Arcades, car dealers, driving schools and private drivers ask us for a racing simulator that moves with the game. Each is ordered singly and set up for its buyer, so seat, controls and screen must be standard racing items. It is a premium product, but a small workshop has to be able to build and repair it.

It stands indoors at 15 to 30 °C and is not fixed to the floor. Drivers change all day, for up to six hours of running. The driver and an attendant each need a stop button within reach. If power fails, the driver must not sink. Electrical equipment follows EN 60204-1.

It must take a curved 49-inch monitor (12 kg, VESA 100) that keeps its place before the driver's eyes, a bucket seat with M8 side mounts 290 mm apart, and a wheel with six M5 screws on 70 mm.

| Need | Target or limit |
|---|---|
| Volume | 20 a year |
| Driver | up to 130 kg |
| Surge, sway, heave, each alone from the middle | at least 150 mm each way |
| Roll, pitch, yaw, each alone | at least 15° each way |
| Vertical speed | at least 0.5 m/s |
| Acceleration | 1 g upward, 0.6 g sideways |
| Load on seat, downward | 2,800 N |
| Load on brake pedal | 600 N |
| Load where people step | 1,300 N |
| Steering torque | at least 15 N·m peak |
| Driver leg-length adjustment | at least 150 mm |
| Stop, from button to standstill | within 0.5 s |
| Floor space at rest, without loose items | 2.2 m wide, 2.0 m deep |
| Highest point in motion | 2.2 m |
| Mass without driver | 500 kg |
| Supply | one 230 V, 16 A socket; 3,600 W |

The designer's answer:

**What has to be moved**

With a 130 kg driver I allow 250 kg moving. I design for 1.2 g upward and 0.7 g sideways, a little beyond the brief. Upward that is 250 × 2.2 × 9.81 = 5.4 kN.

**Six directions under a 2.2 m ceiling**

| Choice | Taken | Rejected, and why |
|---|---|---|
| Motion | six legs of variable length | lifting actuators at the corners give heave, roll and pitch only |
| Cockpit | hung between the legs | standing on the same legs: pins at 1.12 m + cockpit 1.0 m + 0.15 m travel = 2.27 m |
| Leg motor | in line at the foot | beside the cylinder: 70 + 80 = 150 mm across, against a 104 mm cover, where the cockpit passes close |
| Leg joints | pin and swivel | common rod ends tilt some 15°; these joints are given 30 to 45° |
| Stability | outriggers | ballast eats into the 500 kg |

Hanging the cockpit also brings its centre of mass near the upper joints, so sideways acceleration tips it less. The screen's clips reach 1.91 m at the top of the travel.

**Standing free**

Six outriggers put the tipping edge 731 mm from the centre. With the cockpit 175 mm off centre, a foot lifts at (260 × 0.731 + 250 × 0.556) / (250 × 1.17) = 1.1 g. Feet under the beam ends would stand only 0.47 m out and lift at about 0.7 g, which is no margin.

A dropping cockpit takes weight off the feet. In free fall one lifts at 260 × 0.731 / (250 × 1.17) = 0.65 g, less than the 0.7 g allowed, so the controller also needs a limit on downward acceleration, still to be worked out. Against sliding, the feet need a friction coefficient of 250 × 0.7 / 510 = 0.34, and more during a drop; that is to be tested on the buyer's floor.

**One leg, made six times**

Between pins a leg measures 1,070 to 1,340 mm. At rest it stands 56° above level, so its static load is 250 × 9.81 / 6 / 0.83 = 490 N.

- **Force:** a 750 W servo motor gives 2.4 N·m rated and 7.2 peak. On a 10 mm lead at 90 % that is 2π × 2.4 × 0.9 / 0.010 = 1.36 kN rated and 4.1 kN peak.
- **Need:** 2.2 g asks 1.08 kN a leg. At mid-travel, 0.7 g sideways adds 1,717 × 0.55 / 0.92 = 1.0 kN in the worst leg, where 0.55 is a leg's horizontal share and 0.92 the sum of the squared shares.
- **Speed:** 3,000 rpm gives 500 mm/s along the leg.
- **Thrust:** an axial angular-contact bearing takes it, so coupling and motor carry none.
- **Structure:** four M8 tie rods clamp the cylinder's parts with 5 kN each, 20 kN against a 4 kN leg force.
- **Rotation:** an acetal block in a square outer tube keeps the nut from turning.

The push tube is 35 mm outside and 25 inside. At its thread relief 207 mm² remain, so 4 kN makes 19 MPa.

**Joints that swing wide**

Fork, eye and 12 mm pin are the same at both ends. The foot has a swivel and a pin. The top has two swivels and a pin, which completes the leg's freedom. A full 4 kN across a 20 mm stud, 46.5 mm from the first bush's middle, bends it to 186 N·m / 785 mm³ = 237 MPa. S235 would yield, so forks and eyes are 42CrMo4. The stud's shoulder is still drawn as a sharp corner; it needs a fillet, and its fatigue strength a sum, before release. Leg force changes sign, so picked shims hold each swivel's end float to 0.05 mm.

**A frame that dips under the driver**

Three V-shaped pairs of 48.3 × 2.9 mm tube drop 390 mm from the tubes that hold the upper joints to short cross tubes on an 8 mm seat plate. Taking all 5.4 kN through six rails, each bends under 900 N × 362 mm = 326 N·m, or 74 MPa, against a yield of 235. How long the welded mitres last under daily motion remains to be calculated. A flat ring at joint height would leave the seat nowhere to hang.

Two box beams carry the pedals and a crossbar carries the steering motor. Two bent tubes hold the monitor on the cockpit, so it keeps its place before the driver. Seat sliders give 120 mm and three rows of pedal holes another 70.

**Materials and processes at 20 a year**

At 120 legs a year, moulds and castings do not pay. Stock, flat sheet and turned or milled parts do.

| Pieces | Material | Process and what it asks |
|---|---|---|
| Base, cockpit tubes | S235 | sawn, mitred, coped or bent, welded; open fillet access |
| Plates, walls, deck | S235 | laser cut, some bent; one thickness a piece |
| Sockets | S235 | turned; bore reamed after welding |
| Forks, eyes | 42CrMo4 | turned, then milled |
| Foot block, motor plate, bearing cap, head | 6061-T6 | milled from two sides; rounded pocket corners |
| Bearing housing, nut carrier, rod guide | 6061-T6 | turned; seats on one axis |
| Outer tube | 6063-T6 | sawn extrusion |
| Push tube; rod cap | 304; C45 | turned; spanner flats |
| Guide block; tip support | acetal | milled; turned |
| Leg covers; drip pan | DC01; DX51D | laser cut, bent |
| Wheel tray | S355 | laser cut, bent |
| Deck posts, foot bosses, harness bars | S235 | sawn, tapped |
| Spacers | S235 | precision tube, faced to length |
| Controller board | FR4 | two-layer circuit board |

Motors, ball screws, bearings, bushes, bellows, drives, switchgear, seat, harness, pedals, wheel and steering motor are bought.

**Stopping, power and cables**

Either stop button opens a two-channel safety relay. The legs ramp down at 0.5 g, which takes 0.1 s from full speed. At 0.3 s the brakes, drive torque and two contactors drop. Each motor's spring-applied 4 N·m brake holds 4 × 2π / 0.010 / 0.9 = 2.8 kN, so a power cut at rest leaves the driver where he is. Polyurethane buffers lie beyond both ends of the stroke.

Drives and computer sit in the base under a deck 340 mm high. Two fans should move about 160 m³/h. For an estimated 730 W of loss that means 730 / (0.044 × 1,200) = 14 K above the room.

Each leg's motor and encoder cables unplug at its foot, pass through a window in the corner plate and run between the base beams. One sleeved bundle hangs in a free arc from the deck's edge to the cockpit's underside.

**Building and servicing**

1. Weld base and cockpit, ream the sockets, coat, press in the bushes and shim the forks.
2. Fit the electrics and close the deck.
3. Build each leg on its screw and clamp it with the tie rods.
4. Pin the legs to the hoisted cockpit, lower it and pin the feet.
5. Add seat, controls and screen; test stops and brakes with ballast.

Leg covers come off sideways. The coupling's clamp screws are reached through two holes in the bearing housing, and the nut is greased through the outer tube's vent with the leg at its shortest.

**Check against the brief**

| Target | Verdict |
|---|---|
| 20 a year | met: no moulds or dies |
| 130 kg driver | met in the leg forces above |
| 150 mm; 15° | met: 175 mm surge and sway, 160 mm heave; 16° roll, 15° pitch, 20° yaw, each alone |
| 0.5 m/s vertical | met: 0.58 m/s at the slowest height |
| 1 g up, 0.6 g sideways | met at mid-travel; edges of travel and the feet's grip on the floor to be tested |
| Seat 2,800 N | rails met; seat plate, sliders and brackets to be tested |
| Pedal 600 N | beams met: 600 N × 0.21 m / (2 × 2,340 mm³) = 27 MPa against 235; the tray's overhang beyond them to be tested |
| Step 1,300 N | 4 mm deck, to be tested |
| Steering 15 N·m | met: 20 N·m |
| Leg-length adjustment | met: 120 + 70 = 190 mm, but the last 70 mean unscrewing the pedals |
| Stop in 0.5 s | legs still after 0.1 s, brakes closed at 0.32 s, both calculated; to be tested |
| Stop buttons in reach | met: one on the rail beside the driver's thigh, one on a floor console |
| No sinking at a power cut | met at rest: brakes hold 2.8 kN against 0.49 kN a leg; in motion to be tested |
| Standard monitor, seat, wheel | met: VESA 100, M8 at 290 mm, six M5 on 70 mm; how far the monitor shakes on its tubes is to be tested |
| Floor space | met: 1.93 × 1.78 m; the loose fence and steps need more room around it |
| Height 2.2 m | met: 1.91 m |
| 500 kg | 380 kg estimated; to be weighed |
| 3,600 W | about 2.2 kW expected in hard use, to be tested; uncapped, the legs alone would peak at 2.7 kW of lifting power, and with everything else at full load the total could briefly exceed the limit. Computer, steering, sound, screen and 24 V supply are rated 350 + 400 + 300 + 110 + 240 = 1,400 W, so the controller caps the leg drives at 2,000 W drawn, which leaves 200 W for losses. Full speed and full acceleration then do not coincide: at an estimated 75 % from socket to cockpit, 1 g upward holds up to 0.3 m/s (250 × 19.6 × 0.3 / 0.75 = 1,960 W), and a steady 0.5 m/s takes 250 × 9.81 × 0.5 / 0.75 = 1,640 W |
| Six hours' running; 15 to 30 °C; EN 60204-1 | to be tested |
| Premium cost | not costed |

Other weak spots that remain, with what must still change before release:

- Mixed moves are scaled back, because the six limits share one stroke.
- Some sets of leg lengths would drive the cockpit into a leg. The controller works out the cockpit's place from the six lengths and refuses every set outside the scaled limits.
- Only about 30 mm is left between legs and cockpit at the extremes. That can trap a hand, and safe guarding is missed so far. Bystanders must be kept away by a fence whose gate opens the stop circuit, with the console outside it. Its height and distance have to be worked out from how far the cockpit swings and an arm reaches, and its gate's place from the buyer's room. Guards inside the cockpit's rails, where they take nothing from the 30 mm, must keep the driver's hands from the legs. Flat plates will not do, because the seat, slid right back, reaches in between the rear rails; a shape that clears it has to be worked out.
- Buffers of 25 and 20 mm would have little energy to spare for an overrun at full speed. The lower one is therefore 45 mm long and the upper one 40 mm, which at the same pressure take 1.8 and 2 times as much. They leave just enough stroke: of the moves that the brief asks for, 15° of pitch needs most, legs of 1,071 to 1,337 mm. An overrun at full speed still needs a test.
- The seat's side is a high climb from the deck, even with the cockpit lowered. Safe entry is missed until there are movable steps with a handrail, which stand outside the fence during a run. The rails dip lowest toward the rear corners, where the feet of two legs stand before the deck, so how the steps reach over them has to be worked out and tried with drivers.

The fence, the guards and the steps are not in the model.

design.py (build123d, millimetres) builds the pieces and their assembly, and ends with product, the parts list, where each made piece names the folder of its shop programs. Its other words: bodies: what moves as one, the first standing still; joins: how the copies of a body hold; joints: a tree, each at 0 in the pose drawn; loops: pins that close a linkage; couples: gears, screws, belts and cables; cables: drawn only; order: each copy with the way it comes from, and how far; show: about six seconds of the product at work; beside: lies by the product; slings: cloth or cord fast to two bodies; carries: the load of its use; yearly: how many are made in a year; spec: the ratings, loads, sizes and flows of such a product; drives: what moves each axis; tools: tool points with their payload. Part 1 of 5:

FILE: design.py
"""Racing simulator motion platform: a tubular cockpit that hangs between six ball-screw legs."""

import functools
import math
from bisect import bisect
from itertools import accumulate

from build123d import *


# ---- Hexapod. The driver faces +y.
BASE_R, BASE_HALF = 840, 74  # foot joints: from the centre, and to each side of a corner
BASE_Z = 120  # foot pins above the floor
CORNERS = (-60, 60, 180)  # turns about z that bring -y to the rear left, rear right and front corner
NODES = (0, 120, -120)  # the same for the rear, front right and front left node
NODE_R, NODE_HALF = 560, 86  # node tubes: from the cockpit's centre, and half their length
STUD_HALF, STUD_REACH, STUD_SLOPE = 38, 72, 45  # top pins: along the node, from its axis, degrees below level
LEG_SHORT, LEG_LONG = 1070, 1340  # pin to pin
LEVEL_Z = 1172  # the node tubes' height at rest, which puts the legs at mid-stroke
LIMITS = {"surge": 175, "sway": 175, "heave": 160, "roll": 16, "pitch": 15, "yaw": 20}  # each way from there
FOOT_SWING, ROD_SWING, TOP_SWING = 30, 45, 40  # what the idle joints allow each way
POSE = Location((-22, -42, 1150), (-2.8, 1.4, 0))
LEG_NAMES = ("rear left", "rear right", "side right", "front right", "front left", "side left")
LEG_ENDS = ((-60, 1, 0, -1), (60, -1, 0, 1), (60, 1, 120, -1), (180, -1, 120, 1), (180, 1, -120, -1), (-60, -1, -120, 1))  # corner, side, node, side

# ---- Fork, eye and socket, the same at both ends of a leg; measured from the pin
FORK_W, FORK_SLOT, FORK_ROOT, FORK_THROAT, FORK_BLANK = 28, 16, 40, 28, 40
PIN_D, PIN_HEAD, LEAD_IN = 12, 16, 0.5
STUD_D, STUD_PLAY, END_FLOAT = 20, 0.05, 0.05
STUD_SHIM_D, STUD_SHIM_BORE, STUD_SHIM_T = 17, 11, 0.5  # DIN 988, between a swivel's stud and its washer, picked in steps of 0.05 to set the end float
STUD_SCREW, STUD_THREAD = 10, 18  # the screw in each stud's end, and its thread's depth
BUSH_OD, BUSH_L, BUSH_FLANGE_D, BUSH_FLANGE = 23, 11.5, 30, 1.5  # flanged wrapped bush, ISO 3547
WASHER_D, WASHER_BORE, WASHER_T = 28, 10.5, 4  # hardened washer, DIN 6340
SOCKET_D, SOCKET_L, WELD_GAP = 38, 57, 0.2
FORK_JOURNAL = SOCKET_L + 2 * BUSH_FLANGE + END_FLOAT - STUD_SHIM_T
EYE_D, EYE_W, EYE_BORE, EYE_NECK, EYE_SHANK = 36, 15.8, 14, 24, 22
EYE_COLLAR, EYE_FLATS, EYE_SEAT, EYE_JOURNAL = 35, 24, 40, 24.8

# ---- Cylinder; heights run along the leg from the foot pin
BLOCK, BLOCK_R, POCKET_R, COVER_THREAD = 97.5, 5, 4.5, 8  # the blocks leave room in the cover lid for its bends' scatter and its powder coat
TIE, TIE_D, TIE_HOLE, TIE_L, TIE_DEPTH = 41, 8, 8.5, 770, 16
FOOT_Z, FOOT_T, FOOT_KEY_L = 37, 28, 38
RECEPTACLE_X, RECEPTACLE_Y, RECEPTACLE_D, RECEPTACLE_PITCH, RECEPTACLE_SUNK = 16, 32, 16, 1.5, 10  # for the M17 sockets of motor and encoder
NOSE_D, NOSE_Z, LEG_PLUG_D, LEG_PLUG_L = 17, (6, 17), 21, 58
SPACER_D, SPACER_WALL, SPACER_L = 12, 1.5, 180
MOTOR_Z = FOOT_Z + FOOT_T + SPACER_L
MOTOR_W, MOTOR_L, MOTOR_CAP, MOTOR_FLANGE = 80, 160, 30, 8
MOTOR_PILOT, MOTOR_PCD, MOTOR_SHAFT, MOTOR_SHAFT_L = 70, 90, 19, 35  # IEC 80 mm servo flange
PLATE_T = 15
HOUSING_Z, HOUSING_D, HOUSING_L, HOUSING_SPIGOT, HOUSING_ROOM = MOTOR_Z + PLATE_T, 80, 90, 8, 50
HOUSING_SHOULDER, HOUSING_WEB = 36, 8
KEY_HOLE, KEY_SPOT_D, KEY_SPOT_DEPTH = 8, 11, 5.5  # for a 3 mm hexagon key; the spot face's depth is from the top of the round
COUPLING_Z, COUPLING_D, COUPLING_L = MOTOR_Z + 13, 40, 52
CLAMP_X, CLAMP_Z = -14, (9, 43)  # the coupling's two clamp screws
KEY_W, KEY_L, KEY_SUNK, KEY_Z = 3, 14, 1.8, COUPLING_Z + 34  # key in the screw's drive end, DIN 6885
BEARING_BORE, BEARING_D, BEARING_W, BEARING_PROUD = 12, 42, 25, 3  # axial angular-contact bearing ZKLN 1242
CAP_Z, CAP_T, CAP_POCKET, CAP_BORE, CAP_RELIEF = HOUSING_Z + HOUSING_L, 20, 5, 20, 34
SHIM_BORE, SHIM_T = 30, 0.5  # DIN 988, picked in steps of 0.1 so that the cap nips the outer ring
LOWER_BUFFER_D, BUFFER_SEAT_D, BUFFER_SEAT, BUFFER_LEAD_IN = 50, 48.5, 6, 1  # the ball nut lands on it with its whole flange
LOWER_BUFFER_L, UPPER_BUFFER_L = 45, 40  # met 2.5 and 4 mm beyond the stroke; each is there to stop a leg that overruns at full speed
BEARING_Z = CAP_Z + BEARING_PROUD - BEARING_W
SCREW_D, SCREW_LEAD, SCREW_END, SCREW_Z, SCREW_TIP_Z, TIP_L = 16, 10, 10, COUPLING_Z + 30, 775, 12
NUT_D, NUT_L, NUT_FLANGE_D, NUT_FLANGE, NUT_PCD = 28, 47, 48, 10, 38  # ball nut 1610, DIN 69051
NUT_PORT, NUT_THREAD = 67.5, 12  # the grease port lies this far round from a flat, and is turned to face the vent
NUT_SCREW_L, NUT_SCREW_HEAD = 20, (8.5, 3.5, 3, 2.7)  # DIN 7984 M5: the head's diameter and height, its key and the key's depth
NUT_HOLES = [a - NUT_PORT for a in (45, 90, 135, 225, 270, 315)]
BARREL, BARREL_WALL, BARREL_R, BARREL_PLAY, VENT_D, VENT_Z = 70, 4, 5, 0.5, 10, 50
HEAD_Z, HEAD_T, HEAD_POCKET = 772, 34, 24
GUIDE_D, GUIDE_PRESS, GUIDE_FLANGE_D, GUIDE_FLANGE, GUIDE_TOP = 50, 0.05, 69, 4, 880  # the tie rods clamp the flange between head and outer tube
GUIDE_Z = HEAD_Z + HEAD_POCKET
BARREL_Z, BARREL_TOP = CAP_Z + CAP_T - CAP_POCKET, GUIDE_Z - GUIDE_FLANGE
ROD_BUSH_D, ROD_BUSH_L, WIPER_D, WIPER_L = 39, 30, 43, 5

# ---- Rod; drops run down the leg from the top pin
ROD_D, ROD_PLAY, ROD_BORE, ROD_THREAD, ROD_PITCH, ROD_END = 35, 0.08, 25, 32, 1.5, 18
CARRIER_DROP, CARRIER_D, CARRIER_L = 650, 50, 58
SLIDER_W, SLIDER_R, SLIDER_Z, SLIDER_L = 61.4, 8, 14, 40
ROD_CAP_DROP, ROD_CAP_D, ROD_CAP_L, ROD_CAP_RIM = EYE_SEAT + BUSH_FLANGE, 42, 58.5, 46
ROD_CAP_LAND = EYE_JOURNAL + STUD_SHIM_T - 2 * BUSH_FLANGE - END_FLOAT
ROD_L = CARRIER_DROP - CARRIER_L - ROD_CAP_DROP - ROD_CAP_L + 2 * ROD_END
ROD_FLATS, ROD_CAP_FLATS, FLATS_L = 32, 38, 14  # for spanners; they stay under the bellows and never reach the wiper
ROD_FLATS_Z = ROD_L - ROD_END - 4 - FLATS_L

# ---- Leg covers and bellows
COVER, COVER_T, COVER_TOP, FLAP_ANGLE, FLAP_TIP, LID_FLANGE = 104, 1.5, 838, 50, 26, 30
COVER_SCREW_X, COVER_SCREW_Z = 32, (FOOT_Z + 14, CAP_Z + 10, HEAD_Z + 6)
BELLOWS_D, BELLOWS_WALL, FOLDS, CUFF, CUFF_DROP = 68, 2, 19, 12, 45.5
FOLD_FLANK = 11.5  # the skin is 490 long, and the longest leg asks 427 of it
RUBBER_STRETCH, CUFF_STRETCH = 0.97, 0.98  # buffers and plugs, and cuffs under their clips, grip by this ratio of diameters

# ---- Base
BEAM_W, BEAM_H, BEAM_WALL, BEAM_Z, BEAM_END = 80, 40, 4, 20, 805
RING_W, RING_WALL, RING_R = 60, 2, 508
HUB_R, HUB_T = 170, 6
CORNER_W, CORNER_L, CORNER_T, CORNER_R, WINDOW, WINDOW_R = 250, 220, 12, 855, (110, 72), 900
OUTRIGGER_W, OUTRIGGER_WALL, OUTRIGGER_R, OUTRIGGER_SPLAY, OUTRIGGER_REACH, BOSS_L = 60, 3, 765, 30, 250, 36
FRAME_TOP = BEAM_Z + BEAM_H
DECK_R, DECK_Z, DECK_T, SEAM_Y, SEAM_GAP = 540, 340, 4, 148, 1
NOSE_SIDE, NOSE_TIP = 385, 665  # the noses' flanks and tips, from the centre
VENT_PITCH, VENT_ROWS, VENT_COLUMNS, DECK_VENT = (80, 50), 5, 13, 9
FLOOR_T, WALL_T, WALL_FLANGE, WALL_SCREW, CLINCH_HOLE = 4, 2, 30, 17, 6.4
FLOOR_Z = FRAME_TOP + FLOOR_T
WALL_H = DECK_Z - DECK_T - FLOOR_Z
BEARER_W, BEARER_H, BEARER_WALL, BEARER_L, POST_X, POST_D, POST_THREAD = 50, 30, 5, 1016, 488, 20, 14  # the posts stand on the ring rails
SEAM_SCREW_X, SEAM_SCREW_Y, FRONT_SCREW, SIDE_SCREW = 350, 12, 150, 165
PAN_L, PAN_T, PAN_Z, PAN_SIDE, PAN_LIP, PAN_SCREW_X = 1010, 1, 307, 24, 14, 250
DUCT_R, DUCT_D = 440, 64  # where cables come up through the floor
LEG_LANES = {"motor": (10, 10, 888), "encoder": (21, 6, 908)}  # each cable's place to the side of a corner's middle, its diameter, and where it drops through the window
WOOFER_LANES = {"mains": (-14, 7, 24), "signal": (0, 6, 15), "speakers": (14, 7, 6)}  # place toward the centre, diameter, height above the floor
BUNDLE_Y, BUNDLE_Z, BUNDLE_D = 215, 285, 26

# ---- Cockpit; from the middle of the three node tubes
TUBE_D, TUBE_WALL, DIP, SILL_L = 48.3, 2.9, 390, 160
CROSSBAR_D, CROSSBAR_WALL, CROSSBAR_SHORT = 42.4, 2.6, 17
SIDE_R = (NODE_R + math.sqrt(3) * NODE_HALF) / 2  # the plane of each V, from the centre
SIDE_HALF = (math.sqrt(3) * NODE_R - NODE_HALF) / 2  # half the span of a V
SEAT_PLATE_R, SEAT_PLATE_T, SEAT_PLATE_EAR = 322, 8, 368
SEAT_PLATE_Z = -DIP - TUBE_D / 2
SEAT_RAIL_X, SEAT_RAIL_W, SEAT_RAIL_H, SEAT_RAIL_L = 190, 36, 22, 380
SEAT_TRAVEL, RAIL_FLOOR, HANDLE_D, HANDLE_REACH, HANDLE_SUNK = (-70, 50), 8.5, 10, 55, 25
RAIL_SCREW_Y, BRACKET_SCREW_Y = (-165, 165), (-120, 90)
BRACKET_X, BRACKET_T, BRACKET_FOOT = 212, 5, 39
SEAT_BOLTS, LAP_BOLT = ((150, -285), (-140, -285)), (-75, -335)  # FIA side mounts, M8 at 290
HARNESS_AT, HARNESS_SLOPE, HARNESS_D, HARNESS_L, HARNESS_POST_T, HARNESS_GUSSET_T, WEBBING = (-590, 57), 11, 22, 81, 8, 4, 75
BELT_ROLL, BELT_WASHER = 38, (34, 11, 3)  # washer ISO 7094
SUPPORT_D, SUPPORT_WALL, SUPPORT_BEND, SUPPORT_RISE = 25, 2.5, 80, (10, 100)
SCREEN_W, SCREEN_H, SCREEN_R, SCREEN_T, SCREEN_RIM = 1180, 356, 1800, 55, 22
SCREEN_AT = Location((0, 484, 397), (3, 0, 0))
CLIP_ANGLE, CLIP_W, CLIP_T, CLIP_LIP, CLIP_LEG, CLIP_GAP = 11, 52, 3, 12, 50, 3
CLIP_SLIDE, PAD_T = (-3, 12), 4  # a clip slides this far in and out, and bears on a foam pad
SCREEN_BAR_T, SCREEN_BAR_WING, SUPPORT_ASIDE, CLIP_SCREW = 5, 110, 72, (13, 24)
STRAP_H, VESA = 130, 100  # VESA 100, four M4
WHEEL_TILT, CHEEK_X, CHEEK_T, CHEEK_R, WHEEL_TRAY_T, WHEEL_TRAY_Z = 15, 140, 8, 34, 6, 75
WHEEL_TRAY_Y, WHEEL_TRAY_LEG, WHEEL_TRAY_BEND, CHEEK_BOLTS = (-50, 140), 50, 10, ((20, 42), (75, 42))
WHEEL_D, WHEEL_GRIP, WHEEL_Y, WHEEL_PCD = 350, 32, -195, 70  # six M5 on 70 mm, the Momo pattern
TRAY_SHIM, SHIFTER_T, PADDLE_PIVOT, PADDLE_TRAVEL = 1.6, 6, (62, -9), 5
WHEEL_BASE_W, WHEEL_BASE_Y, WHEEL_SCREWS = 130, (-70, 130), [(x, y) for x in (-40, 40) for y in (40, 110)]
PEDAL_BEAM, PEDAL_BEAM_WALL, PEDAL_BEAM_X, PEDAL_BEAM_L, PEDAL_DROOP = 30, 3, 35, 515, 1  # from the front sill
PEDAL_TRAY_W, PEDAL_TRAY_Y, PEDAL_TRAY_T = 240, (250, 640), 6
HEEL_W, HEEL_Y, PEDAL_ROWS = 280, (420, 470), (0, -35, -70)  # the heel rest and its taper; the pedals' three places
GUSSET_T, GUSSET_Y, GUSSET_DEEP, BEAM_TIE_Y = 6, (-185, 300), 48, (130, 215)  # from the front sill
PEDAL_X, PEDAL_Y, PEDAL_SCREW_Y, PEDAL_PIVOT, PEDAL_TRAVEL = (-95, 0, 95), 480, (-25, 135), 35, 15
SPEAKER_H, SPEAKER_W, SPEAKER_D, SPEAKER_STAND = 158, 94, 84, 12
FRONT_SPEAKER_X, FRONT_SPEAKER_STAND, FRONT_SPEAKER_TURN, FRONT_SPEAKER_TILT, FRONT_SPEAKER_ROLL = 318, 42, 30, 28, 12
REAR_SPEAKER_DOWN, REAR_SPEAKER_TURN, BAND_T, BAND_W, CROSSBAR_CLIP_X = 96, 28, 0.6, 12, 381
WRAP_D, WRAP_L, WRAP_DOWN = 55, 48, 104
SUBWOOFER_AT, SUBWOOFER_SIZE, WOOFER_AT = (90, 1170), (400, 320, 430), (-50, 270)
JUNCTION_AT, JUNCTION_SIZE, JUNCTION_SCREW, FRAME_EARTH_AT = (60, 40), (160, 110, 55), 90, (-70, 10)
TIE_W, TIE_T, LEAD_D, LEAD_OFF = 4.8, 0.8, 4, 30  # cable ties; a speaker's lead and its place beside a rail
LOOM = {"screen": (-29, 8), "wheel": (-38, 7), "torque off": (-45, 5), "speaker": (LEAD_OFF, LEAD_D)}  # on the front right rail: place and diameter
STOP_CLIMB, STOP_REACH, STOP_TAB_T = 330, 66, 6  # the driver's stop, up the right rail and inside it
CONSOLE_AT, CONSOLE_H, CONSOLE_FOOT, CONSOLE_BUTTON = (700, 1400), 1020, 300, 35  # the attendant's stop and reset, beyond the cockpit's reach

# ---- Electrics in the cabinet
DRIVE_SIZE, DRIVE_R, DRIVE_X, DRIVE_SCREW = (60, 170, 160), 285, 155, 93
COMPUTER_SIZE, COMPUTER_R, COMPUTER_SCREW = (250, 190, 90), 380, 133
DIN_L, DIN_R, DIN_SCREW = 400, 380, 188  # top-hat rail 35 x 7.5, EN 60715
DIN_UNITS = {"Mains filter": (-132, 45, 80), "Contactor": (-84, 45, 85), "Safety relay": (12, 45, 110), "Power supply": (70, 60, 120), "Terminal block": (135, 60, 50)}  # place, width, height
CONTACTOR_PITCH = 47
BOARD_SIZE, BOARD_CORNER, BOARD_HOLES, BOARD_R, BOARD_LIFT = (130, 90, 1.6), 3, (120, 80), 400, 10
BOARD_PLUGS = {"supply": (45, -38), "stop": (30, -38), "bus": (-16, -38), "usb": (-42, -34)}
BRAKE_PLUGS = [(x, 38) for x in (-45, -30, -15, 15, 30, 45)]
PANEL_Z, PANEL_UPPER_Z, INLET_X, ISOLATOR_X, FAN_X, FAN_W, FAN_SCREW = 130, 195, -215, -135, 110, 120, 105
GRILLE_R, GRILLE_SLOT, GRILLE_ROWS = 55, 7, range(-44, 45, 11)
PANEL_HOLES = {"inlet": (INLET_X, PANEL_Z), "isolator": (ISOLATOR_X, PANEL_Z), "console": (-270, PANEL_Z), "service": (INLET_X, PANEL_UPPER_Z), "computer": (ISOLATOR_X, PANEL_UPPER_Z)}
BREAKER_X, BREAKER_SIZE, BREAKER_SCREW, BREAKER_FLANGE = -50, (56, 100, 72), 60, 3
EARTH_AT = (420, 245)
PANEL_HOLE, PANEL_THREAD = 22.5, 22  # IEC 60947-5-1
INLET_PINS, CONNECTOR_L, CORD_D, PLUG_D, PLUG_OUT = 14, 90, 10, 37, 420

CLEAR = {3: 3.4, 4: 4.5, 5: 5.5, 6: 6.6, 8: 9}
PITCH = {3: 0.5, 4: 0.7, 5: 0.8, 6: 1, 8: 1.25, 10: 1.5, 12: 1.5, 16: 2}
UP, DOWN = (Align.CENTER, Align.CENTER, Align.MIN), (Align.CENTER, Align.CENTER, Align.MAX)
CUT = Mode.SUBTRACT
X, Y, Z = Vector(1, 0, 0), Vector(0, 1, 0), Vector(0, 0, 1)


def sin(degrees):
    return math.sin(math.radians(degrees))


def cos(degrees):
    return math.cos(math.radians(degrees))


def tan(degrees):
    return math.tan(math.radians(degrees))


def spot(frame, *point):
    """A point of a frame, seen from outside it."""
    return (frame * Pos(*point)).position


def way(frame, *direction):
    """A direction of a frame, seen from outside it."""
    return spot(frame, *direction) - frame.position


def frame_at(origin, x_dir, z_dir):
    return Plane(origin=origin, x_dir=x_dir, z_dir=z_dir).location


def square(half):
    return [(i * half, j * half) for i, j in ((1, 1), (-1, 1), (-1, -1), (1, -1))]


def circle(diameter, angles):
    return [(diameter / 2 * cos(a), diameter / 2 * sin(a)) for a in angles]


# ---- Features, added to the part that is open
def outline(points, radius=0, plane=Plane.XY):
    """A face through the points, its corners rounded."""
    with BuildSketch(plane) as sketch:
        with BuildLine():
            FilletPolyline(*points, radius=radius, close=True) if radius else Polyline(*points, close=True)
        make_face()
    return sketch.sketch


def band(points, thickness, radius, plane=Plane.XY):
    """The section of a strip whose middle runs through the points, bent to that inner radius."""
    with BuildSketch(plane) as sketch:
        with BuildLine():
            FilletPolyline(*points, radius=radius + thickness / 2)
        trace(line_width=thickness)
    return sketch.sketch


def turned(profile, mode=Mode.ADD):
    """Revolves the (radius, height) points about z."""
    revolve(outline(profile, plane=Plane.XZ), Axis.Z, mode=mode)


def ring(outer, inner, z0, z1):
    turned([(inner / 2, z0), (outer / 2, z0), (outer / 2, z1), (inner / 2, z1)])


def slab(width, length, z0, z1, radius=0, at=(0, 0), mode=Mode.ADD):
    with BuildSketch(Plane.XY.offset(z0)) as sketch:
        with Locations(at):
            RectangleRounded(width, length, radius) if radius else Rectangle(width, length)
    extrude(sketch.sketch, z1 - z0, dir=Z, mode=mode)


def pegs(places, along, diameter, length, mode=Mode.ADD):
    with Locations(*[Plane(origin=p, z_dir=along) for p in places]):
        Cylinder(diameter / 2, length, align=UP, mode=mode)


def holes(places, along, diameter, depth):
    pegs(places, along, diameter, depth, CUT)


def tapped(places, along, size, depth):
    """Blind threads, drilled four pitches deeper with a 140 degree point."""
    core, deep = size - PITCH[size], depth + 4 * PITCH[size]
    holes(places, along, size, depth)
    holes(places, along, core, deep)
    with Locations(*[Plane(origin=Vector(p) + Vector(along) * deep, z_dir=along) for p in places]):
        Cone(core / 2, 0, core / 2 / tan(70), align=UP, mode=CUT)


def at_height(points, z):
    return [(x, y, z) for x, y in points]


def cut_off(origin, normal):
    """Saws away what lies beyond a plane."""
    split(bisect_by=Plane(origin=origin, z_dir=normal), keep=Keep.BOTTOM)


def box_section(width, height, wall, radius, x0, x1):
    """A hollow section along x."""
    with BuildSketch(Plane.YZ.offset(x0)) as sketch:
        RectangleRounded(width, height, radius)
        RectangleRounded(width - 2 * wall, height - 2 * wall, radius - wall, mode=CUT)
    extrude(sketch.sketch, x1 - x0)


def round_section(diameter, wall, x0, x1):
    """A tube along x."""
    with BuildSketch(Plane.YZ.offset(x0)) as sketch:
        Circle(diameter / 2)
        Circle(diameter / 2 - wall, mode=CUT)
    extrude(sketch.sketch, x1 - x0)


# ---- Standard parts
def socket_hex(across, z0, z1):
    with BuildSketch(Plane.XY.offset(z0)) as sketch:
        RegularPolygon(across / 2, 6, major_radius=False)
    extrude(sketch.sketch, z1 - z0, mode=CUT)


def shank(size, length):
    return [(0, -length), (size / 2 - 0.5, -length), (size / 2, 0.5 - length)]


def make_cap_screw(size, length):
    """ISO 4762."""
    head, key = {3: (5.5, 2.5), 4: (7, 3), 5: (8.5, 4), 6: (10, 5), 8: (13, 6)}[size]
    with BuildPart() as screw:
        turned([*shank(size, length), (size / 2, 0), (head / 2, 0), (head / 2, 0.9 * size), (head / 2 - 0.1 * size, size), (0, size)])
        socket_hex(key, 0.45 * size, size)
    return screw.part


def make_low_screw(size, length, head, high, key, deep):
    """DIN 7984."""
    with BuildPart() as screw:
        turned([*shank(size, length), (size / 2, 0), (head / 2, 0), (head / 2, high - 0.1 * size), (head / 2 - 0.1 * size, high), (0, high)])
        socket_hex(key, high - deep, high)
    return screw.part


def make_button_screw(size, length):
    """ISO 7380."""
    head, high, key = {4: (7.6, 2.2, 2.5), 5: (9.5, 2.75, 3), 6: (10.5, 3.3, 4), 8: (14, 4.4, 5), 10: (17.5, 5.5, 6)}[size]
    with BuildPart() as screw:
        turned([*shank(size, length), (size / 2, 0), (head / 2, 0), (head / 2, 0.15 * high), (0.42 * head, 0.6 * high), (0.65 * key, high), (0, high)])
        socket_hex(key, 0.4 * high, high)
    return screw.part


def make_sunk_screw(size, length):
    """ISO 10642."""
    with BuildPart() as screw:
        turned([*shank(size, length), (size / 2, -0.62 * size), (1.12 * size, 0), (0, 0)])
        socket_hex(0.6 * size, -0.4 * size, 0)
    return screw.part


def make_nut(size, across, high):
    with BuildPart() as nut:
        with BuildSketch():
            RegularPolygon(across / 2, 6, major_radius=False)
            Circle(size / 2, mode=CUT)
        extrude(amount=high)
    return nut.part


def make_nylon_nut():
    """ISO 7040 M8."""
    with BuildPart() as nut:
        add(make_nut(8, 13, 6.8))
        turned([(4, 6.8), (6.1, 6.8), (5.2, 9.2), (4, 9.2)])
    return nut.part


def make_clinch_nut():
    """M5, for sheet of 1 mm or more."""
    with BuildPart() as nut:
        turned([(2.5, -0.9), (CLINCH_HOLE / 2, -0.9), (CLINCH_HOLE / 2, 0), (4.35, 0), (4.35, 2), (2.5, 2)])
    return nut.part


def make_lock_nut(size, diameter, high):
    with BuildPart() as nut:
        ring(diameter, size, 0, high)
        with Locations((0, 0, 3)), PolarLocations(diameter / 2, 4):
            Box(4, 4, high, align=UP, mode=CUT)
    return nut.part


def make_ring(outer, inner, high, chamfer=0):
    """A plain bush, buffer or sleeve."""
    r, c = outer / 2, chamfer
    with BuildPart() as piece:
        turned([(inner / 2, 0), *([(r - c, 0), (r, c), (r, high - c), (r - c, high)] if c else [(r, 0), (r, high)]), (inner / 2, high)])
    return piece.part


def make_e_clip(groove, outer, thick):
    """DIN 6799."""
    with BuildPart() as clip:
        ring(outer, groove, 0, thick)
        extrude(outline([(0, 0), (0.85 * outer, -0.7 * outer), (0.85 * outer, 0.7 * outer)]), thick, dir=Z, mode=CUT)
    return clip.part


def make_threaded_rod(size, length):
    with BuildPart() as rod:
        turned([*shank(size, length), (size / 2, 0), (0, 0)])
    return rod.part


def socket_nose():
    """The keyed M17 mouth of a socket that stands on z = 0."""
    pegs([(0, 0, 3)], Z, NOSE_D, NOSE_Z[1] - 3)
    holes([(0, 0, NOSE_Z[0])], Z, 12.2, NOSE_Z[1])
    slab(3, 2.2, *NOSE_Z, at=(6, 0), mode=CUT)


def make_leg_socket():
    with BuildPart() as socket:
        pegs([(0, 0, 0)], -Z, RECEPTACLE_D, RECEPTACLE_SUNK)
        pegs([(0, 0, 0)], Z, LEG_PLUG_D, 3)
        socket_nose()
    return socket.part


def make_leg_plug():
    """In its socket's heights; the tail grips the cable."""
    (low, high), r = NOSE_Z, LEG_PLUG_D / 2
    with BuildPart() as plug:
        turned([(0, low), (6, low), (6, high), (NOSE_D / 2, high), (NOSE_D / 2, low), (r, low), (r, LEG_PLUG_L - 12), (7, LEG_PLUG_L), (0, LEG_PLUG_L)])
        slab(2.6, 2, low, high, at=(6, 0))
    return plug.part


# ---- Leg joints
def stud_profile(shoulder, journal, sense):
    """A journal, running from the shoulder in that sense."""
    r = (STUD_D - STUD_PLAY) / 2
    steps = [(r, 0), (r, journal - 0.5), (r - 0.5, journal), (0, journal)]
    return [(radius, shoulder + sense * z) for radius, z in steps]


FORK_PROFILE = [(0, FORK_W / 2), (FORK_BLANK / 2, FORK_W / 2), (FORK_BLANK / 2, -FORK_ROOT), *stud_profile(-FORK_ROOT, FORK_JOURNAL, -1)]
EYE_BLEND = 25  # the cone from the eye's ball into its shank, in degrees
EYE_BALL_END = (EYE_D / 2 * cos(EYE_BLEND), EYE_D / 2 * sin(EYE_BLEND))
EYE_PROFILE = [EYE_BALL_END, (EYE_SHANK / 2, EYE_BALL_END[1] + (EYE_BALL_END[0] - EYE_SHANK / 2) / tan(EYE_BLEND)), (EYE_SHANK / 2, EYE_COLLAR), (BUSH_FLANGE_D / 2, EYE_COLLAR), (BUSH_FLANGE_D / 2, EYE_SEAT), *stud_profile(EYE_SEAT, EYE_JOURNAL, 1)]


def pin_hole(diameter, width):
    """Along x, with a lead-in on the side from which pin and bush come."""
    with Locations(Plane(origin=(width / 2, 0, 0), z_dir=X)):
        CounterSinkHole(diameter / 2, diameter / 2 + LEAD_IN, depth=width, counter_sink_angle=90)


def make_fork():
    with BuildPart() as fork:
        turned(FORK_PROFILE)
        with BuildSketch(Plane.YZ):
            Circle(FORK_W / 2)
            Rectangle(FORK_W, 2 * SOCKET_L + FORK_ROOT, align=(Align.CENTER, Align.MAX))
        extrude(amount=FORK_W / 2, both=True, mode=Mode.INTERSECT)
        slab(FORK_SLOT, FORK_BLANK, -FORK_THROAT, FORK_W, mode=CUT)
        pin_hole(PIN_D, FORK_W)
        tapped([(0, 0, -FORK_ROOT - FORK_JOURNAL)], Z, STUD_SCREW, STUD_THREAD)
    return fork.part


def make_eye():
    with BuildPart() as eye:
        with BuildSketch(Plane.XZ):
            with BuildLine():
                ThreePointArc((0, -EYE_D / 2), (EYE_D / 2, 0), EYE_BALL_END)
                Polyline(*EYE_PROFILE, (0, -EYE_D / 2))
            make_face()
        revolve(axis=Axis.Z)
        for side in (1, -1):
            slab(EYE_D, 2 * EYE_D, -EYE_D, EYE_NECK, at=(side * (EYE_W + EYE_D) / 2, 0), mode=CUT)
            slab(EYE_D, EYE_D, EYE_NECK, EYE_SEAT + 1, at=(side * (EYE_FLATS + EYE_D) / 2, 0), mode=CUT)
        pin_hole(EYE_BORE, EYE_W)
        tapped([(0, 0, EYE_SEAT + EYE_JOURNAL)], -Z, STUD_SCREW, STUD_THREAD)
    return eye.part


SOCKET_PROFILE = [(BUSH_OD / 2, 1), (BUSH_OD / 2 + 1, 0), (SOCKET_D / 2 - 0.5, 0), (SOCKET_D / 2, 0.5), (SOCKET_D / 2, SOCKET_L - 0.5), (SOCKET_D / 2 - 0.5, SOCKET_L), (BUSH_OD / 2 + 1, SOCKET_L), (BUSH_OD / 2, SOCKET_L - 1)]


def make_socket():
    with BuildPart() as socket:
        turned(SOCKET_PROFILE)
    return socket.part


def make_stud_bush():
    """The flange lies on z = 0, the sleeve points down."""
    r = STUD_D / 2
    with BuildPart() as bush:
        turned([(r, BUSH_FLANGE - BUSH_L), (BUSH_OD / 2, BUSH_FLANGE - BUSH_L), (BUSH_OD / 2, 0), (BUSH_FLANGE_D / 2, 0), (BUSH_FLANGE_D / 2, BUSH_FLANGE), (r + 0.8, BUSH_FLANGE), (r, BUSH_FLANGE - 0.8)])
    return bush.part


def make_pin():
    r, grip = PIN_D / 2 - 0.02, FORK_W / 2 + 0.1
    with BuildPart() as pin:
        turned([(0, -grip - 3.5), (r - 0.8, -grip - 3.5), (r, -grip - 2.7), (r, -grip - 1.15), (4.5, -grip - 1.15), (4.5, -grip), (r, -grip), (r, FORK_W / 2), (PIN_HEAD / 2, FORK_W / 2), (PIN_HEAD / 2, grip + 2), (PIN_HEAD / 2 - 1, grip + 3), (0, grip + 3)])
    return pin.part


# ---- Cylinder
def cover_holes(z, sides=(1,)):
    """Mouth and direction of the M4 holes that hold the covers."""
    return [((side * COVER_SCREW_X, face * BLOCK / 2, z), (0, -face, 0)) for side in sides for face in (1, -1)]


def column_block(thickness, cover_z=None, sides=(1,), rods=True):
    """The square blank of the four plates that the tie rods clamp."""
    slab(BLOCK, BLOCK, 0, thickness, BLOCK_R)
    if rods:
        holes(at_height(square(TIE), 0), Z, TIE_HOLE, thickness)
    for mouth, along in cover_holes(cover_z, sides) if cover_z else ():
        tapped([mouth], along, 4, COVER_THREAD)


def chamfered_bore(diameter, z0, z1, lower=0.5, upper=0.5):
    r = diameter / 2
    turned([(0, z0), *([(r + lower, z0)] if lower else []), (r, z0 + lower), (r, z1 - upper), *([(r + upper, z1)] if upper else []), (0, z1)], CUT)


RECEPTACLES = [(side * RECEPTACLE_X, RECEPTACLE_Y) for side in (1, -1)]
MOTOR_SCREWS = circle(MOTOR_PCD, (45, 135, 225, 315))
BARREL_SEAT = (BARREL + BARREL_PLAY, BARREL + BARREL_PLAY)


def make_foot_block():
    with BuildPart() as block:
        column_block(FOOT_T, COVER_SCREW_Z[0] - FOOT_Z, (1, -1), rods=False)
        slab(EYE_FLATS + 0.1, FOOT_KEY_L, 0, EYE_SEAT - FOOT_Z, POCKET_R, mode=CUT)  # clocks the eye by its flats
        chamfered_bore(STUD_D, EYE_SEAT - FOOT_Z, FOOT_T)
        holes(at_height(square(TIE), 0), Z, TIE_D, FOOT_T)
        holes(at_height(RECEPTACLES, 0), Z, RECEPTACLE_D, FOOT_T)
    return block.part


SPACER_PROFILE = [(SPACER_D / 2 - SPACER_WALL, 0), (SPACER_D / 2, 0), (SPACER_D / 2, SPACER_L), (SPACER_D / 2 - SPACER_WALL, SPACER_L)]


def make_spacer():
    with BuildPart() as spacer:
        turned(SPACER_PROFILE)
    return spacer.part


def make_motor_plate():
    with BuildPart() as plate:
        column_block(PLATE_T)
        chamfered_bore(MOTOR_PILOT, 0, PLATE_T)
        holes(at_height(MOTOR_SCREWS, 0), Z, 5, PLATE_T)
    return plate.part


SEAT_Z = BEARING_Z - HOUSING_Z
KEY_HOLES = [(CLAMP_X, HOUSING_D / 2, COUPLING_Z + z - HOUSING_Z) for z in CLAMP_Z]
HOUSING_OUTSIDE = [(MOTOR_PILOT / 2 - 1, -HOUSING_SPIGOT), (MOTOR_PILOT / 2 - 0.02, 1 - HOUSING_SPIGOT), (MOTOR_PILOT / 2 - 0.02, 0), (HOUSING_D / 2 - 0.5, 0), (HOUSING_D / 2, 0.5), (HOUSING_D / 2, HOUSING_L - 0.5), (HOUSING_D / 2 - 0.5, HOUSING_L)]
HOUSING_INSIDE = [(BEARING_D / 2 + 0.7, HOUSING_L), (BEARING_D / 2, HOUSING_L - 0.7), (BEARING_D / 2, SEAT_Z), (HOUSING_SHOULDER / 2, SEAT_Z), (HOUSING_SHOULDER / 2, SEAT_Z - HOUSING_WEB), (HOUSING_ROOM / 2, SEAT_Z - HOUSING_WEB), (HOUSING_ROOM / 2, 0.5 - HOUSING_SPIGOT), (HOUSING_ROOM / 2 + 0.5, -HOUSING_SPIGOT)]


def make_bearing_housing():
    with BuildPart() as housing:
        turned(HOUSING_OUTSIDE + HOUSING_INSIDE)
        holes(KEY_HOLES, -Y, KEY_SPOT_D, KEY_SPOT_DEPTH)
        holes(KEY_HOLES, -Y, KEY_HOLE, HOUSING_D / 2)  # in line with the coupling's clamp screws
    return housing.part


def make_bearing_cap():
    floor = CAP_T - CAP_POCKET
    with BuildPart() as cap:
        column_block(CAP_T, COVER_SCREW_Z[1] - CAP_Z)
        chamfered_bore(BEARING_D + 0.1, 0, BEARING_PROUD + SHIM_T, upper=0)
        holes([(0, 0, 0)], Z, CAP_RELIEF, BEARING_PROUD + SHIM_T + 1)
        holes([(0, 0, 0)], Z, CAP_BORE, CAP_T)
        slab(*BARREL_SEAT, floor, CAP_T, POCKET_R, mode=CUT)
        chamfered_bore(BUFFER_SEAT_D, floor - BUFFER_SEAT, floor, lower=0, upper=BUFFER_LEAD_IN)
    return cap.part


def make_outer_tube():
    with BuildPart() as tube:
        slab(BARREL, BARREL, 0, BARREL_TOP - BARREL_Z, BARREL_R)
        slab(BARREL - 2 * BARREL_WALL, BARREL - 2 * BARREL_WALL, 0, BARREL_TOP - BARREL_Z, BARREL_R - BARREL_WALL, mode=CUT)
        holes([(BARREL / 2, 0, VENT_Z)], -X, VENT_D, BARREL_WALL)  # vent, and the way to the nut's grease nipple when the leg is shortest
    return tube.part


def make_head():
    with BuildPart() as head:
        column_block(HEAD_T, COVER_SCREW_Z[2] - HEAD_Z)
        slab(*BARREL_SEAT, 0, HEAD_POCKET, POCKET_R, mode=CUT)
        chamfered_bore(GUIDE_D, HEAD_POCKET, HEAD_T)
    return head.part


GUIDE_L, GUIDE_SEAT = GUIDE_TOP - GUIDE_Z, HEAD_T - HEAD_POCKET
GUIDE_OUTSIDE = [(GUIDE_FLANGE_D / 2 - 0.5, -GUIDE_FLANGE), (GUIDE_FLANGE_D / 2, 0.5 - GUIDE_FLANGE), (GUIDE_FLANGE_D / 2, 0), ((GUIDE_D + GUIDE_PRESS) / 2, 0), ((GUIDE_D + GUIDE_PRESS) / 2, GUIDE_SEAT), (GUIDE_D / 2 - 0.3, GUIDE_SEAT + 1.5), (GUIDE_D / 2 - 0.3, GUIDE_L - 0.7), (GUIDE_D / 2 - 1, GUIDE_L)]
GUIDE_INSIDE = [(WIPER_D / 2 + 0.5, GUIDE_L), (WIPER_D / 2, GUIDE_L - 0.5), (WIPER_D / 2, GUIDE_L - WIPER_L), (ROD_BUSH_D / 2 + 0.5, GUIDE_L - WIPER_L), (ROD_BUSH_D / 2, GUIDE_L - WIPER_L - 0.5), (ROD_BUSH_D / 2, GUIDE_L - WIPER_L - ROD_BUSH_L), (ROD_D / 2 + 0.75, GUIDE_L - WIPER_L - ROD_BUSH_L), (ROD_D / 2 + 0.75, 1 - GUIDE_FLANGE), (ROD_D / 2 + 1.75, -GUIDE_FLANGE)]


def make_rod_guide():
    with BuildPart() as guide:
        turned(GUIDE_OUTSIDE + GUIDE_INSIDE)
    return guide.part


def make_wiper():
    with BuildPart() as wiper:
        turned([(WIPER_D / 2 - 0.5, 0), (WIPER_D / 2, 0.5), (WIPER_D / 2, WIPER_L), (ROD_D / 2 + 2, WIPER_L), (ROD_D / 2 + 0.6, WIPER_L + 3), (ROD_D / 2, WIPER_L + 3), (ROD_D / 2 + 0.8, 0)])
    return wiper.part


def make_motor():
    """The flange's face is z = 0; brake and encoder lie at the far end, with both plugs on the same side of the cap."""
    body = MOTOR_L - MOTOR_CAP
    with BuildPart() as motor:
        slab(MOTOR_W, MOTOR_W, -body, 0)
        with Locations((0, 0, 1)):
            Cylinder(51, MOTOR_L, align=DOWN, mode=Mode.INTERSECT)
        for x, y in square(MOTOR_W / 2):
            slab(29, 29, -body, -MOTOR_FLANGE, 6, at=(x, y), mode=CUT)
        holes(at_height(MOTOR_SCREWS, 0), -Z, CLEAR[5], MOTOR_FLANGE)
        pegs([(0, 0, 0)], Z, MOTOR_PILOT - 0.04, 3)
        pegs([(0, 0, -body)], -Z, 50, MOTOR_CAP)
        pegs(at_height(RECEPTACLES, -body), -Z, 14, 22)
        holes([(0, 0, 3)], -Z, MOTOR_SHAFT + 0.1, body)
        holes([(0, 0, -20)], -Z, 41, 60)
    return motor.part


def make_motor_rotor():
    with BuildPart() as rotor:
        turned([(0, -126.9), (MOTOR_SHAFT / 2, -126.9), (MOTOR_SHAFT / 2, -79.9), (20, -79.9), (20, -20.1), (MOTOR_SHAFT / 2, -20.1), (MOTOR_SHAFT / 2, MOTOR_SHAFT_L - 1), (MOTOR_SHAFT / 2 - 1, MOTOR_SHAFT_L), (0, MOTOR_SHAFT_L)])
        slab(6, 6, 16, MOTOR_SHAFT_L - 2, at=(MOTOR_SHAFT / 2 - 0.5, 0))  # key 6 x 6, DIN 6885
    return rotor.part


def make_coupling():
    r, hub = COUPLING_D / 2, 22
    with BuildPart() as coupling:
        turned([(MOTOR_SHAFT / 2, 0), (r, 0), (r, hub), (r - 3, hub), (r - 3, COUPLING_L - hub), (r, COUPLING_L - hub), (r, COUPLING_L), (SCREW_END / 2 + LEAD_IN, COUPLING_L), (SCREW_END / 2, COUPLING_L - LEAD_IN), (SCREW_END / 2, hub + 2), (MOTOR_SHAFT / 2, hub + 2)])
        slab(6.2, 6, 0, hub + 2, at=(MOTOR_SHAFT / 2 - 0.5, 0), mode=CUT)
        slab(SCREW_END / 2 + 1.4, KEY_W + 0.1, hub + 2, COUPLING_L, at=(SCREW_END / 4 + 0.7, 0), mode=CUT)
        for z in (0, COUPLING_L - hub + 4):
            slab(r, 1.2, z, z + hub - 4, at=(-r / 2, 0), mode=CUT)
        holes([(CLAMP_X, 9, z) for z in CLAMP_Z], Y, 7.5, r)  # down to the heads of its M4 clamp screws
        holes([(CLAMP_X, 9, z) for z in CLAMP_Z], -Y, 3.4, 2.5)
    return coupling.part


def make_bearing_inner():
    with BuildPart() as inner:
        turned([(BEARING_BORE / 2, 0), (12, 0), (12, 3), (14.5, 6), (14.5, BEARING_W - 6), (12, BEARING_W - 3), (12, BEARING_W), (BEARING_BORE / 2, BEARING_W)])
    return inner.part


def make_bearing_outer():
    with BuildPart() as outer:
        turned([(12.05, 0), (BEARING_D / 2 - 0.6, 0), (BEARING_D / 2, 0.6), (BEARING_D / 2, BEARING_W - 0.6), (BEARING_D / 2 - 0.6, BEARING_W), (12.05, BEARING_W), (12.05, BEARING_W - 3), (14.55, BEARING_W - 6), (14.55, 6), (12.05, 3)])
    return outer.part


def key_bar(mode=Mode.ADD):
    with BuildSketch(Plane.YZ.offset(SCREW_END / 2 - KEY_SUNK)) as key:
        with Locations((0, KEY_Z + KEY_L / 2)):
            SlotOverall(KEY_L, KEY_W, rotation=90)
    extrude(key.sketch, KEY_W, dir=X, mode=mode)


def make_screw_key():
    with BuildPart() as key:
        key_bar()
    return key.part


def make_ball_screw():
    """In the leg's heights, with the standard ends for a 12 mm fixed bearing."""
    end, tip, shoulder = SCREW_END / 2, SCREW_TIP_Z + TIP_L + 0.1, BEARING_Z + BEARING_W
    with BuildPart() as screw:
        turned([(0, SCREW_Z), (end - 0.5, SCREW_Z), (end, SCREW_Z + 0.5), (end, BEARING_Z - 14), (BEARING_BORE / 2, BEARING_Z - 14), (BEARING_BORE / 2, shoulder), (SCREW_D / 2, shoulder), (SCREW_D / 2, SCREW_TIP_Z), (end, SCREW_TIP_Z), (end, tip), (3.5, tip), (3.5, tip + 0.95), (end, tip + 0.95), (end, tip + 2.5), (end - 0.5, tip + 3), (0, tip + 3)])
        key_bar(CUT)
    return screw.part


def make_ball_nut():
    """The flange's seating face is z = 0; its grease nipple, DIN 3405, looks along x."""
    rim = NUT_FLANGE_D / 2
    with BuildPart() as nut:
        ring(NUT_FLANGE_D, SCREW_D + 0.1, -NUT_FLANGE, 0)
        Box(40, NUT_FLANGE_D + 1, NUT_FLANGE, rotation=(0, 0, -NUT_PORT), align=DOWN, mode=Mode.INTERSECT)
        ring(NUT_D - 0.04, SCREW_D + 0.1, 0, NUT_L - NUT_FLANGE)
        holes(at_height(circle(NUT_PCD, NUT_HOLES), 0), -Z, CLEAR[5], NUT_FLANGE)
        pegs([(rim - 1, 0, -NUT_FLANGE / 2)], X, 7, 4)
        holes([(rim + 3, 0, -NUT_FLANGE / 2)], -X, 4, 1.5)
    return nut.part


# ---- Rod
CARRIER_THREAD = CARRIER_L - ROD_END - 2
CARRIER_OUTSIDE = [(CARRIER_D / 2 - 0.5, 0), (CARRIER_D / 2 - 0.05, 0.5), (CARRIER_D / 2 - 0.05, CARRIER_L - 1), (CARRIER_D / 2 - 1, CARRIER_L)]
CARRIER_INSIDE = [(ROD_THREAD / 2, CARRIER_L), (ROD_THREAD / 2, CARRIER_THREAD + 1), (ROD_THREAD / 2 + 0.25, CARRIER_THREAD + 1), (ROD_THREAD / 2 + 0.25, CARRIER_THREAD - 3), (NUT_D / 2, CARRIER_THREAD - 3), (NUT_D / 2, 0.5), (NUT_D / 2 + 0.5, 0)]
SLIDER_SCREW_Z = SLIDER_Z + SLIDER_L / 2 - 4


def make_nut_carrier():
    with BuildPart() as carrier:
        turned(CARRIER_OUTSIDE + CARRIER_INSIDE)
        tapped(at_height(circle(NUT_PCD, NUT_HOLES), 0), Z, 5, NUT_THREAD)
        holes([(-CARRIER_D / 2, 0, SLIDER_SCREW_Z)], X, 4, CARRIER_D)
    return carrier.part


SLIDER_CSK, SLIDER_SINK = 10, 0.5  # the screw heads lie this far under the sliding faces


def make_guide_block():
    with BuildPart() as block:
        slab(SLIDER_W, SLIDER_W, 0, SLIDER_L, SLIDER_R)
        chamfered_bore(CARRIER_D, 0, SLIDER_L)
        with Locations(*[Plane(origin=(side * SLIDER_W / 2, 0, SLIDER_SCREW_Z - SLIDER_Z), z_dir=side * X) for side in (1, -1)]):
            CounterSinkHole(CLEAR[4] / 2, SLIDER_CSK / 2, depth=10, counter_sink_angle=90)
    return block.part


TIP_PROFILE = [(SCREW_END / 2 + 0.05, 0), (ROD_BORE / 2 - 1.2, 0), (ROD_BORE / 2 - 0.2, 1), (ROD_BORE / 2 - 0.2, TIP_L - 1), (ROD_BORE / 2 - 1.2, TIP_L), (SCREW_END / 2 + 0.05, TIP_L)]


def make_tip_support():
    with BuildPart() as support:
        turned(TIP_PROFILE)
    return support.part

ROD_END_PROFILE = [(ROD_BORE / 2, 1), (ROD_BORE / 2 + 1, 0), (ROD_THREAD / 2 - 1, 0), (ROD_THREAD / 2, 1), (ROD_THREAD / 2, ROD_END - 3), (ROD_THREAD / 2 - 1.1, ROD_END - 3), (ROD_THREAD / 2 - 1.1, ROD_END), ((ROD_D - ROD_PLAY) / 2 - 0.4, ROD_END), ((ROD_D - ROD_PLAY) / 2, ROD_END + 1.5)]


def spanner_flats(across, z0):
    for side in (1, -1):
        slab(across, 2 * across, z0, z0 + FLATS_L, at=(side * across, 0), mode=CUT)


def make_push_tube():
    with BuildPart() as tube:
        turned(ROD_END_PROFILE + [(r, ROD_L - z) for r, z in reversed(ROD_END_PROFILE)])
        spanner_flats(ROD_FLATS, ROD_FLATS_Z)
    return tube.part


ROD_CAP_OUTSIDE = [(ROD_CAP_D / 2 - 1, -ROD_CAP_L), (ROD_CAP_D / 2, 1 - ROD_CAP_L), (ROD_CAP_D / 2, -4), (ROD_CAP_RIM / 2, -4), (ROD_CAP_RIM / 2, -1), (ROD_CAP_RIM / 2 - 1, 0)]
ROD_CAP_INSIDE = [(BUSH_OD / 2 + 1, 0), (BUSH_OD / 2, -1), (BUSH_OD / 2, 1 - ROD_CAP_LAND), (BUSH_OD / 2 + 1, -ROD_CAP_LAND), ((ROD_THREAD - ROD_PITCH) / 2, -ROD_CAP_LAND), ((ROD_THREAD - ROD_PITCH) / 2, ROD_END + 3 - ROD_CAP_L), (ROD_THREAD / 2, ROD_END + 3 - ROD_CAP_L), (ROD_THREAD / 2, -ROD_CAP_L)]


def make_rod_cap():
    with BuildPart() as cap:
        turned(ROD_CAP_OUTSIDE + ROD_CAP_INSIDE)
        spanner_flats(ROD_CAP_FLATS, -ROD_CAP_L)
    return cap.part


def make_bellows(length):
    """From the cuff on the rod guide to the cuff on the rod cap."""
    lower, upper = GUIDE_D / 2 - 0.3 + BELLOWS_WALL, ROD_CAP_D / 2 + BELLOWS_WALL
    pitch = (length - 2 * CUFF - 2) / FOLDS
    root = BELLOWS_D / 2 - math.sqrt(FOLD_FLANK**2 - (0.44 * pitch) ** 2)
    folds = [(r, CUFF + 1 + pitch * (k + part)) for k in range(FOLDS) for r, part in ((BELLOWS_D / 2, 0.44), (BELLOWS_D / 2, 0.56), (root, 1))]
    skin = [(lower, 0), (lower, CUFF + 1), *folds[:-1], (upper, length - CUFF - 1), (upper, length)]
    inside = [((r - BELLOWS_WALL) * (1 if CUFF + 1 < z < length - CUFF - 1 else CUFF_STRETCH), z) for r, z in reversed(skin)]
    with BuildPart() as bellows:
        turned(skin + inside)
    return bellows.part


def make_hose_clip(diameter, width):
    with BuildPart() as clip:
        ring(diameter + 2 * BAND_T, diameter, -width / 2, width / 2)
        slab(1.2, 8, -width / 2, width / 2, 0.4, at=(diameter / 2 + 0.9, 0))
    return clip.part


# ---- Leg covers
def cover_flap(turn, half):
    """One facet of the pyramid top, folded in from the face that looks along +x before the turn."""
    inside, radius = COVER / 2 - COVER_T, COVER_T
    centre = Vector(inside - radius, 0, COVER_TOP)
    side = Rot(0, 0, turn)
    with BuildSketch(Plane(side * Pos(0, 0, COVER_TOP))) as root:
        with Locations((inside + COVER_T / 2, 0)):
            Rectangle(COVER_T, 2 * half)
    revolve(root.sketch, Axis(spot(side, *centre), way(side, 0, -1, 0)), FLAP_ANGLE)
    normal, slope = Vector(cos(FLAP_ANGLE), 0, sin(FLAP_ANGLE)), Vector(-sin(FLAP_ANGLE), 0, cos(FLAP_ANGLE))
    start = centre + normal * radius
    reach, tip = (start.X - FLAP_TIP) / sin(FLAP_ANGLE), FLAP_TIP - 0.6  # its edge clears the rod guide, so that the cover comes off sideways
    facet = outline([(reach, tip), (0, half), (0, -half), (reach, -tip)], plane=Plane(side * frame_at(start, slope, normal)))
    extrude(facet, COVER_T, dir=way(side, *normal))


def make_cover_channel():
    mid = (COVER - COVER_T) / 2
    with BuildPart() as cover:
        extrude(band([(COVER / 2, mid), (-mid, mid), (-mid, -mid), (COVER / 2, -mid)], COVER_T, COVER_T, Plane.XY.offset(FOOT_Z)), COVER_TOP - FOOT_Z, dir=Z)
        for turn in (90, 180, 270):
            cover_flap(turn, COVER / 2 - 2 * COVER_T)
        holes([(COVER_SCREW_X, -COVER / 2, z) for z in COVER_SCREW_Z], Y, CLEAR[4], COVER)
    return cover.part


def make_cover_lid():
    face, mid = (COVER - COVER_T) / 2, (COVER - 3 * COVER_T) / 2
    with BuildPart() as lid:
        extrude(band([(COVER / 2 - LID_FLANGE, mid), (face, mid), (face, -mid), (COVER / 2 - LID_FLANGE, -mid)], COVER_T, COVER_T, Plane.XY.offset(FOOT_Z)), COVER_TOP - FOOT_Z, dir=Z)
        cover_flap(0, COVER / 2 - 3 * COVER_T)
        holes([(COVER_SCREW_X, -COVER / 2, z) for z in COVER_SCREW_Z], Y, CLEAR[4], COVER)
    return lid.part


class Leg:
    """The frames of one leg as it stands; z runs up the leg, x along the foot pin."""

    def __init__(self, name, corner, corner_side, node, node_side):
        self.name = name
        self.corner = Rot(0, 0, corner)
        self.side = corner_side
        foot = spot(self.corner, corner_side * BASE_HALF, -BASE_R, BASE_Z)
        stud = POSE * Rot(0, 0, node) * Pos(node_side * STUD_HALF, -NODE_R, 0) * Rot(90 + STUD_SLOPE, 0, 0) * Pos(0, 0, STUD_REACH)
        top, out = stud.position, way(stud, 0, 0, 1)
        self.length, self.axis = (top - foot).length, (top - foot).normalized()
        self.foot_pin, self.top_pin = Z.cross(self.axis).normalized(), out.cross(self.axis).normalized() * -node_side
        self.foot_fork, self.top_fork = frame_at(foot, self.foot_pin * -corner_side, Z), frame_at(top, self.top_pin, out)
        self.cylinder = frame_at(foot, self.foot_pin, self.axis)
        self.cover = frame_at(foot, self.foot_pin * -corner_side, self.axis)  # the lid looks outward
        self.rod = self.cylinder * Pos(0, 0, self.length)
        self.carrier = self.cover * Pos(0, 0, self.length - CARRIER_DROP)
        self.eye = frame_at(top, self.top_pin, -self.axis)
        self.bellows = self.length - CUFF_DROP - GUIDE_TOP + CUFF


LEGS = [Leg(name, *ends) for name, ends in zip(LEG_NAMES, LEG_ENDS)]
FORKS = [leg.foot_fork for leg in LEGS] + [leg.top_fork for leg in LEGS]
EYES = [leg.cylinder for leg in LEGS] + [leg.eye for leg in LEGS]
FLIP = Rot(180, 0, 0)


# ---- Base. A corner's pieces are laid out toward -y and turned to their place.
BEAM_START = BASE_HALF * tan(30)
BEAM_L = BEAM_END - BEAM_START
RING_START = (BASE_HALF + BEAM_W / 2) / cos(30)
RING_L = RING_R / cos(30) - RING_START
DECK_CORNER = DECK_R / cos(30)
NOSE_Y = (NOSE_SIDE - DECK_R * cos(30)) / sin(30)  # where a nose leaves the side wall
NOSE_HALF = (2 * NOSE_SIDE - NOSE_TIP) * tan(30)
NOSE_ROOT = spot(Rot(0, 0, -60), DECK_R, NOSE_Y)
NOSE = [(-NOSE_ROOT.X, NOSE_ROOT.Y), (-NOSE_HALF, -NOSE_TIP), (NOSE_HALF, -NOSE_TIP), (NOSE_ROOT.X, NOSE_ROOT.Y)]
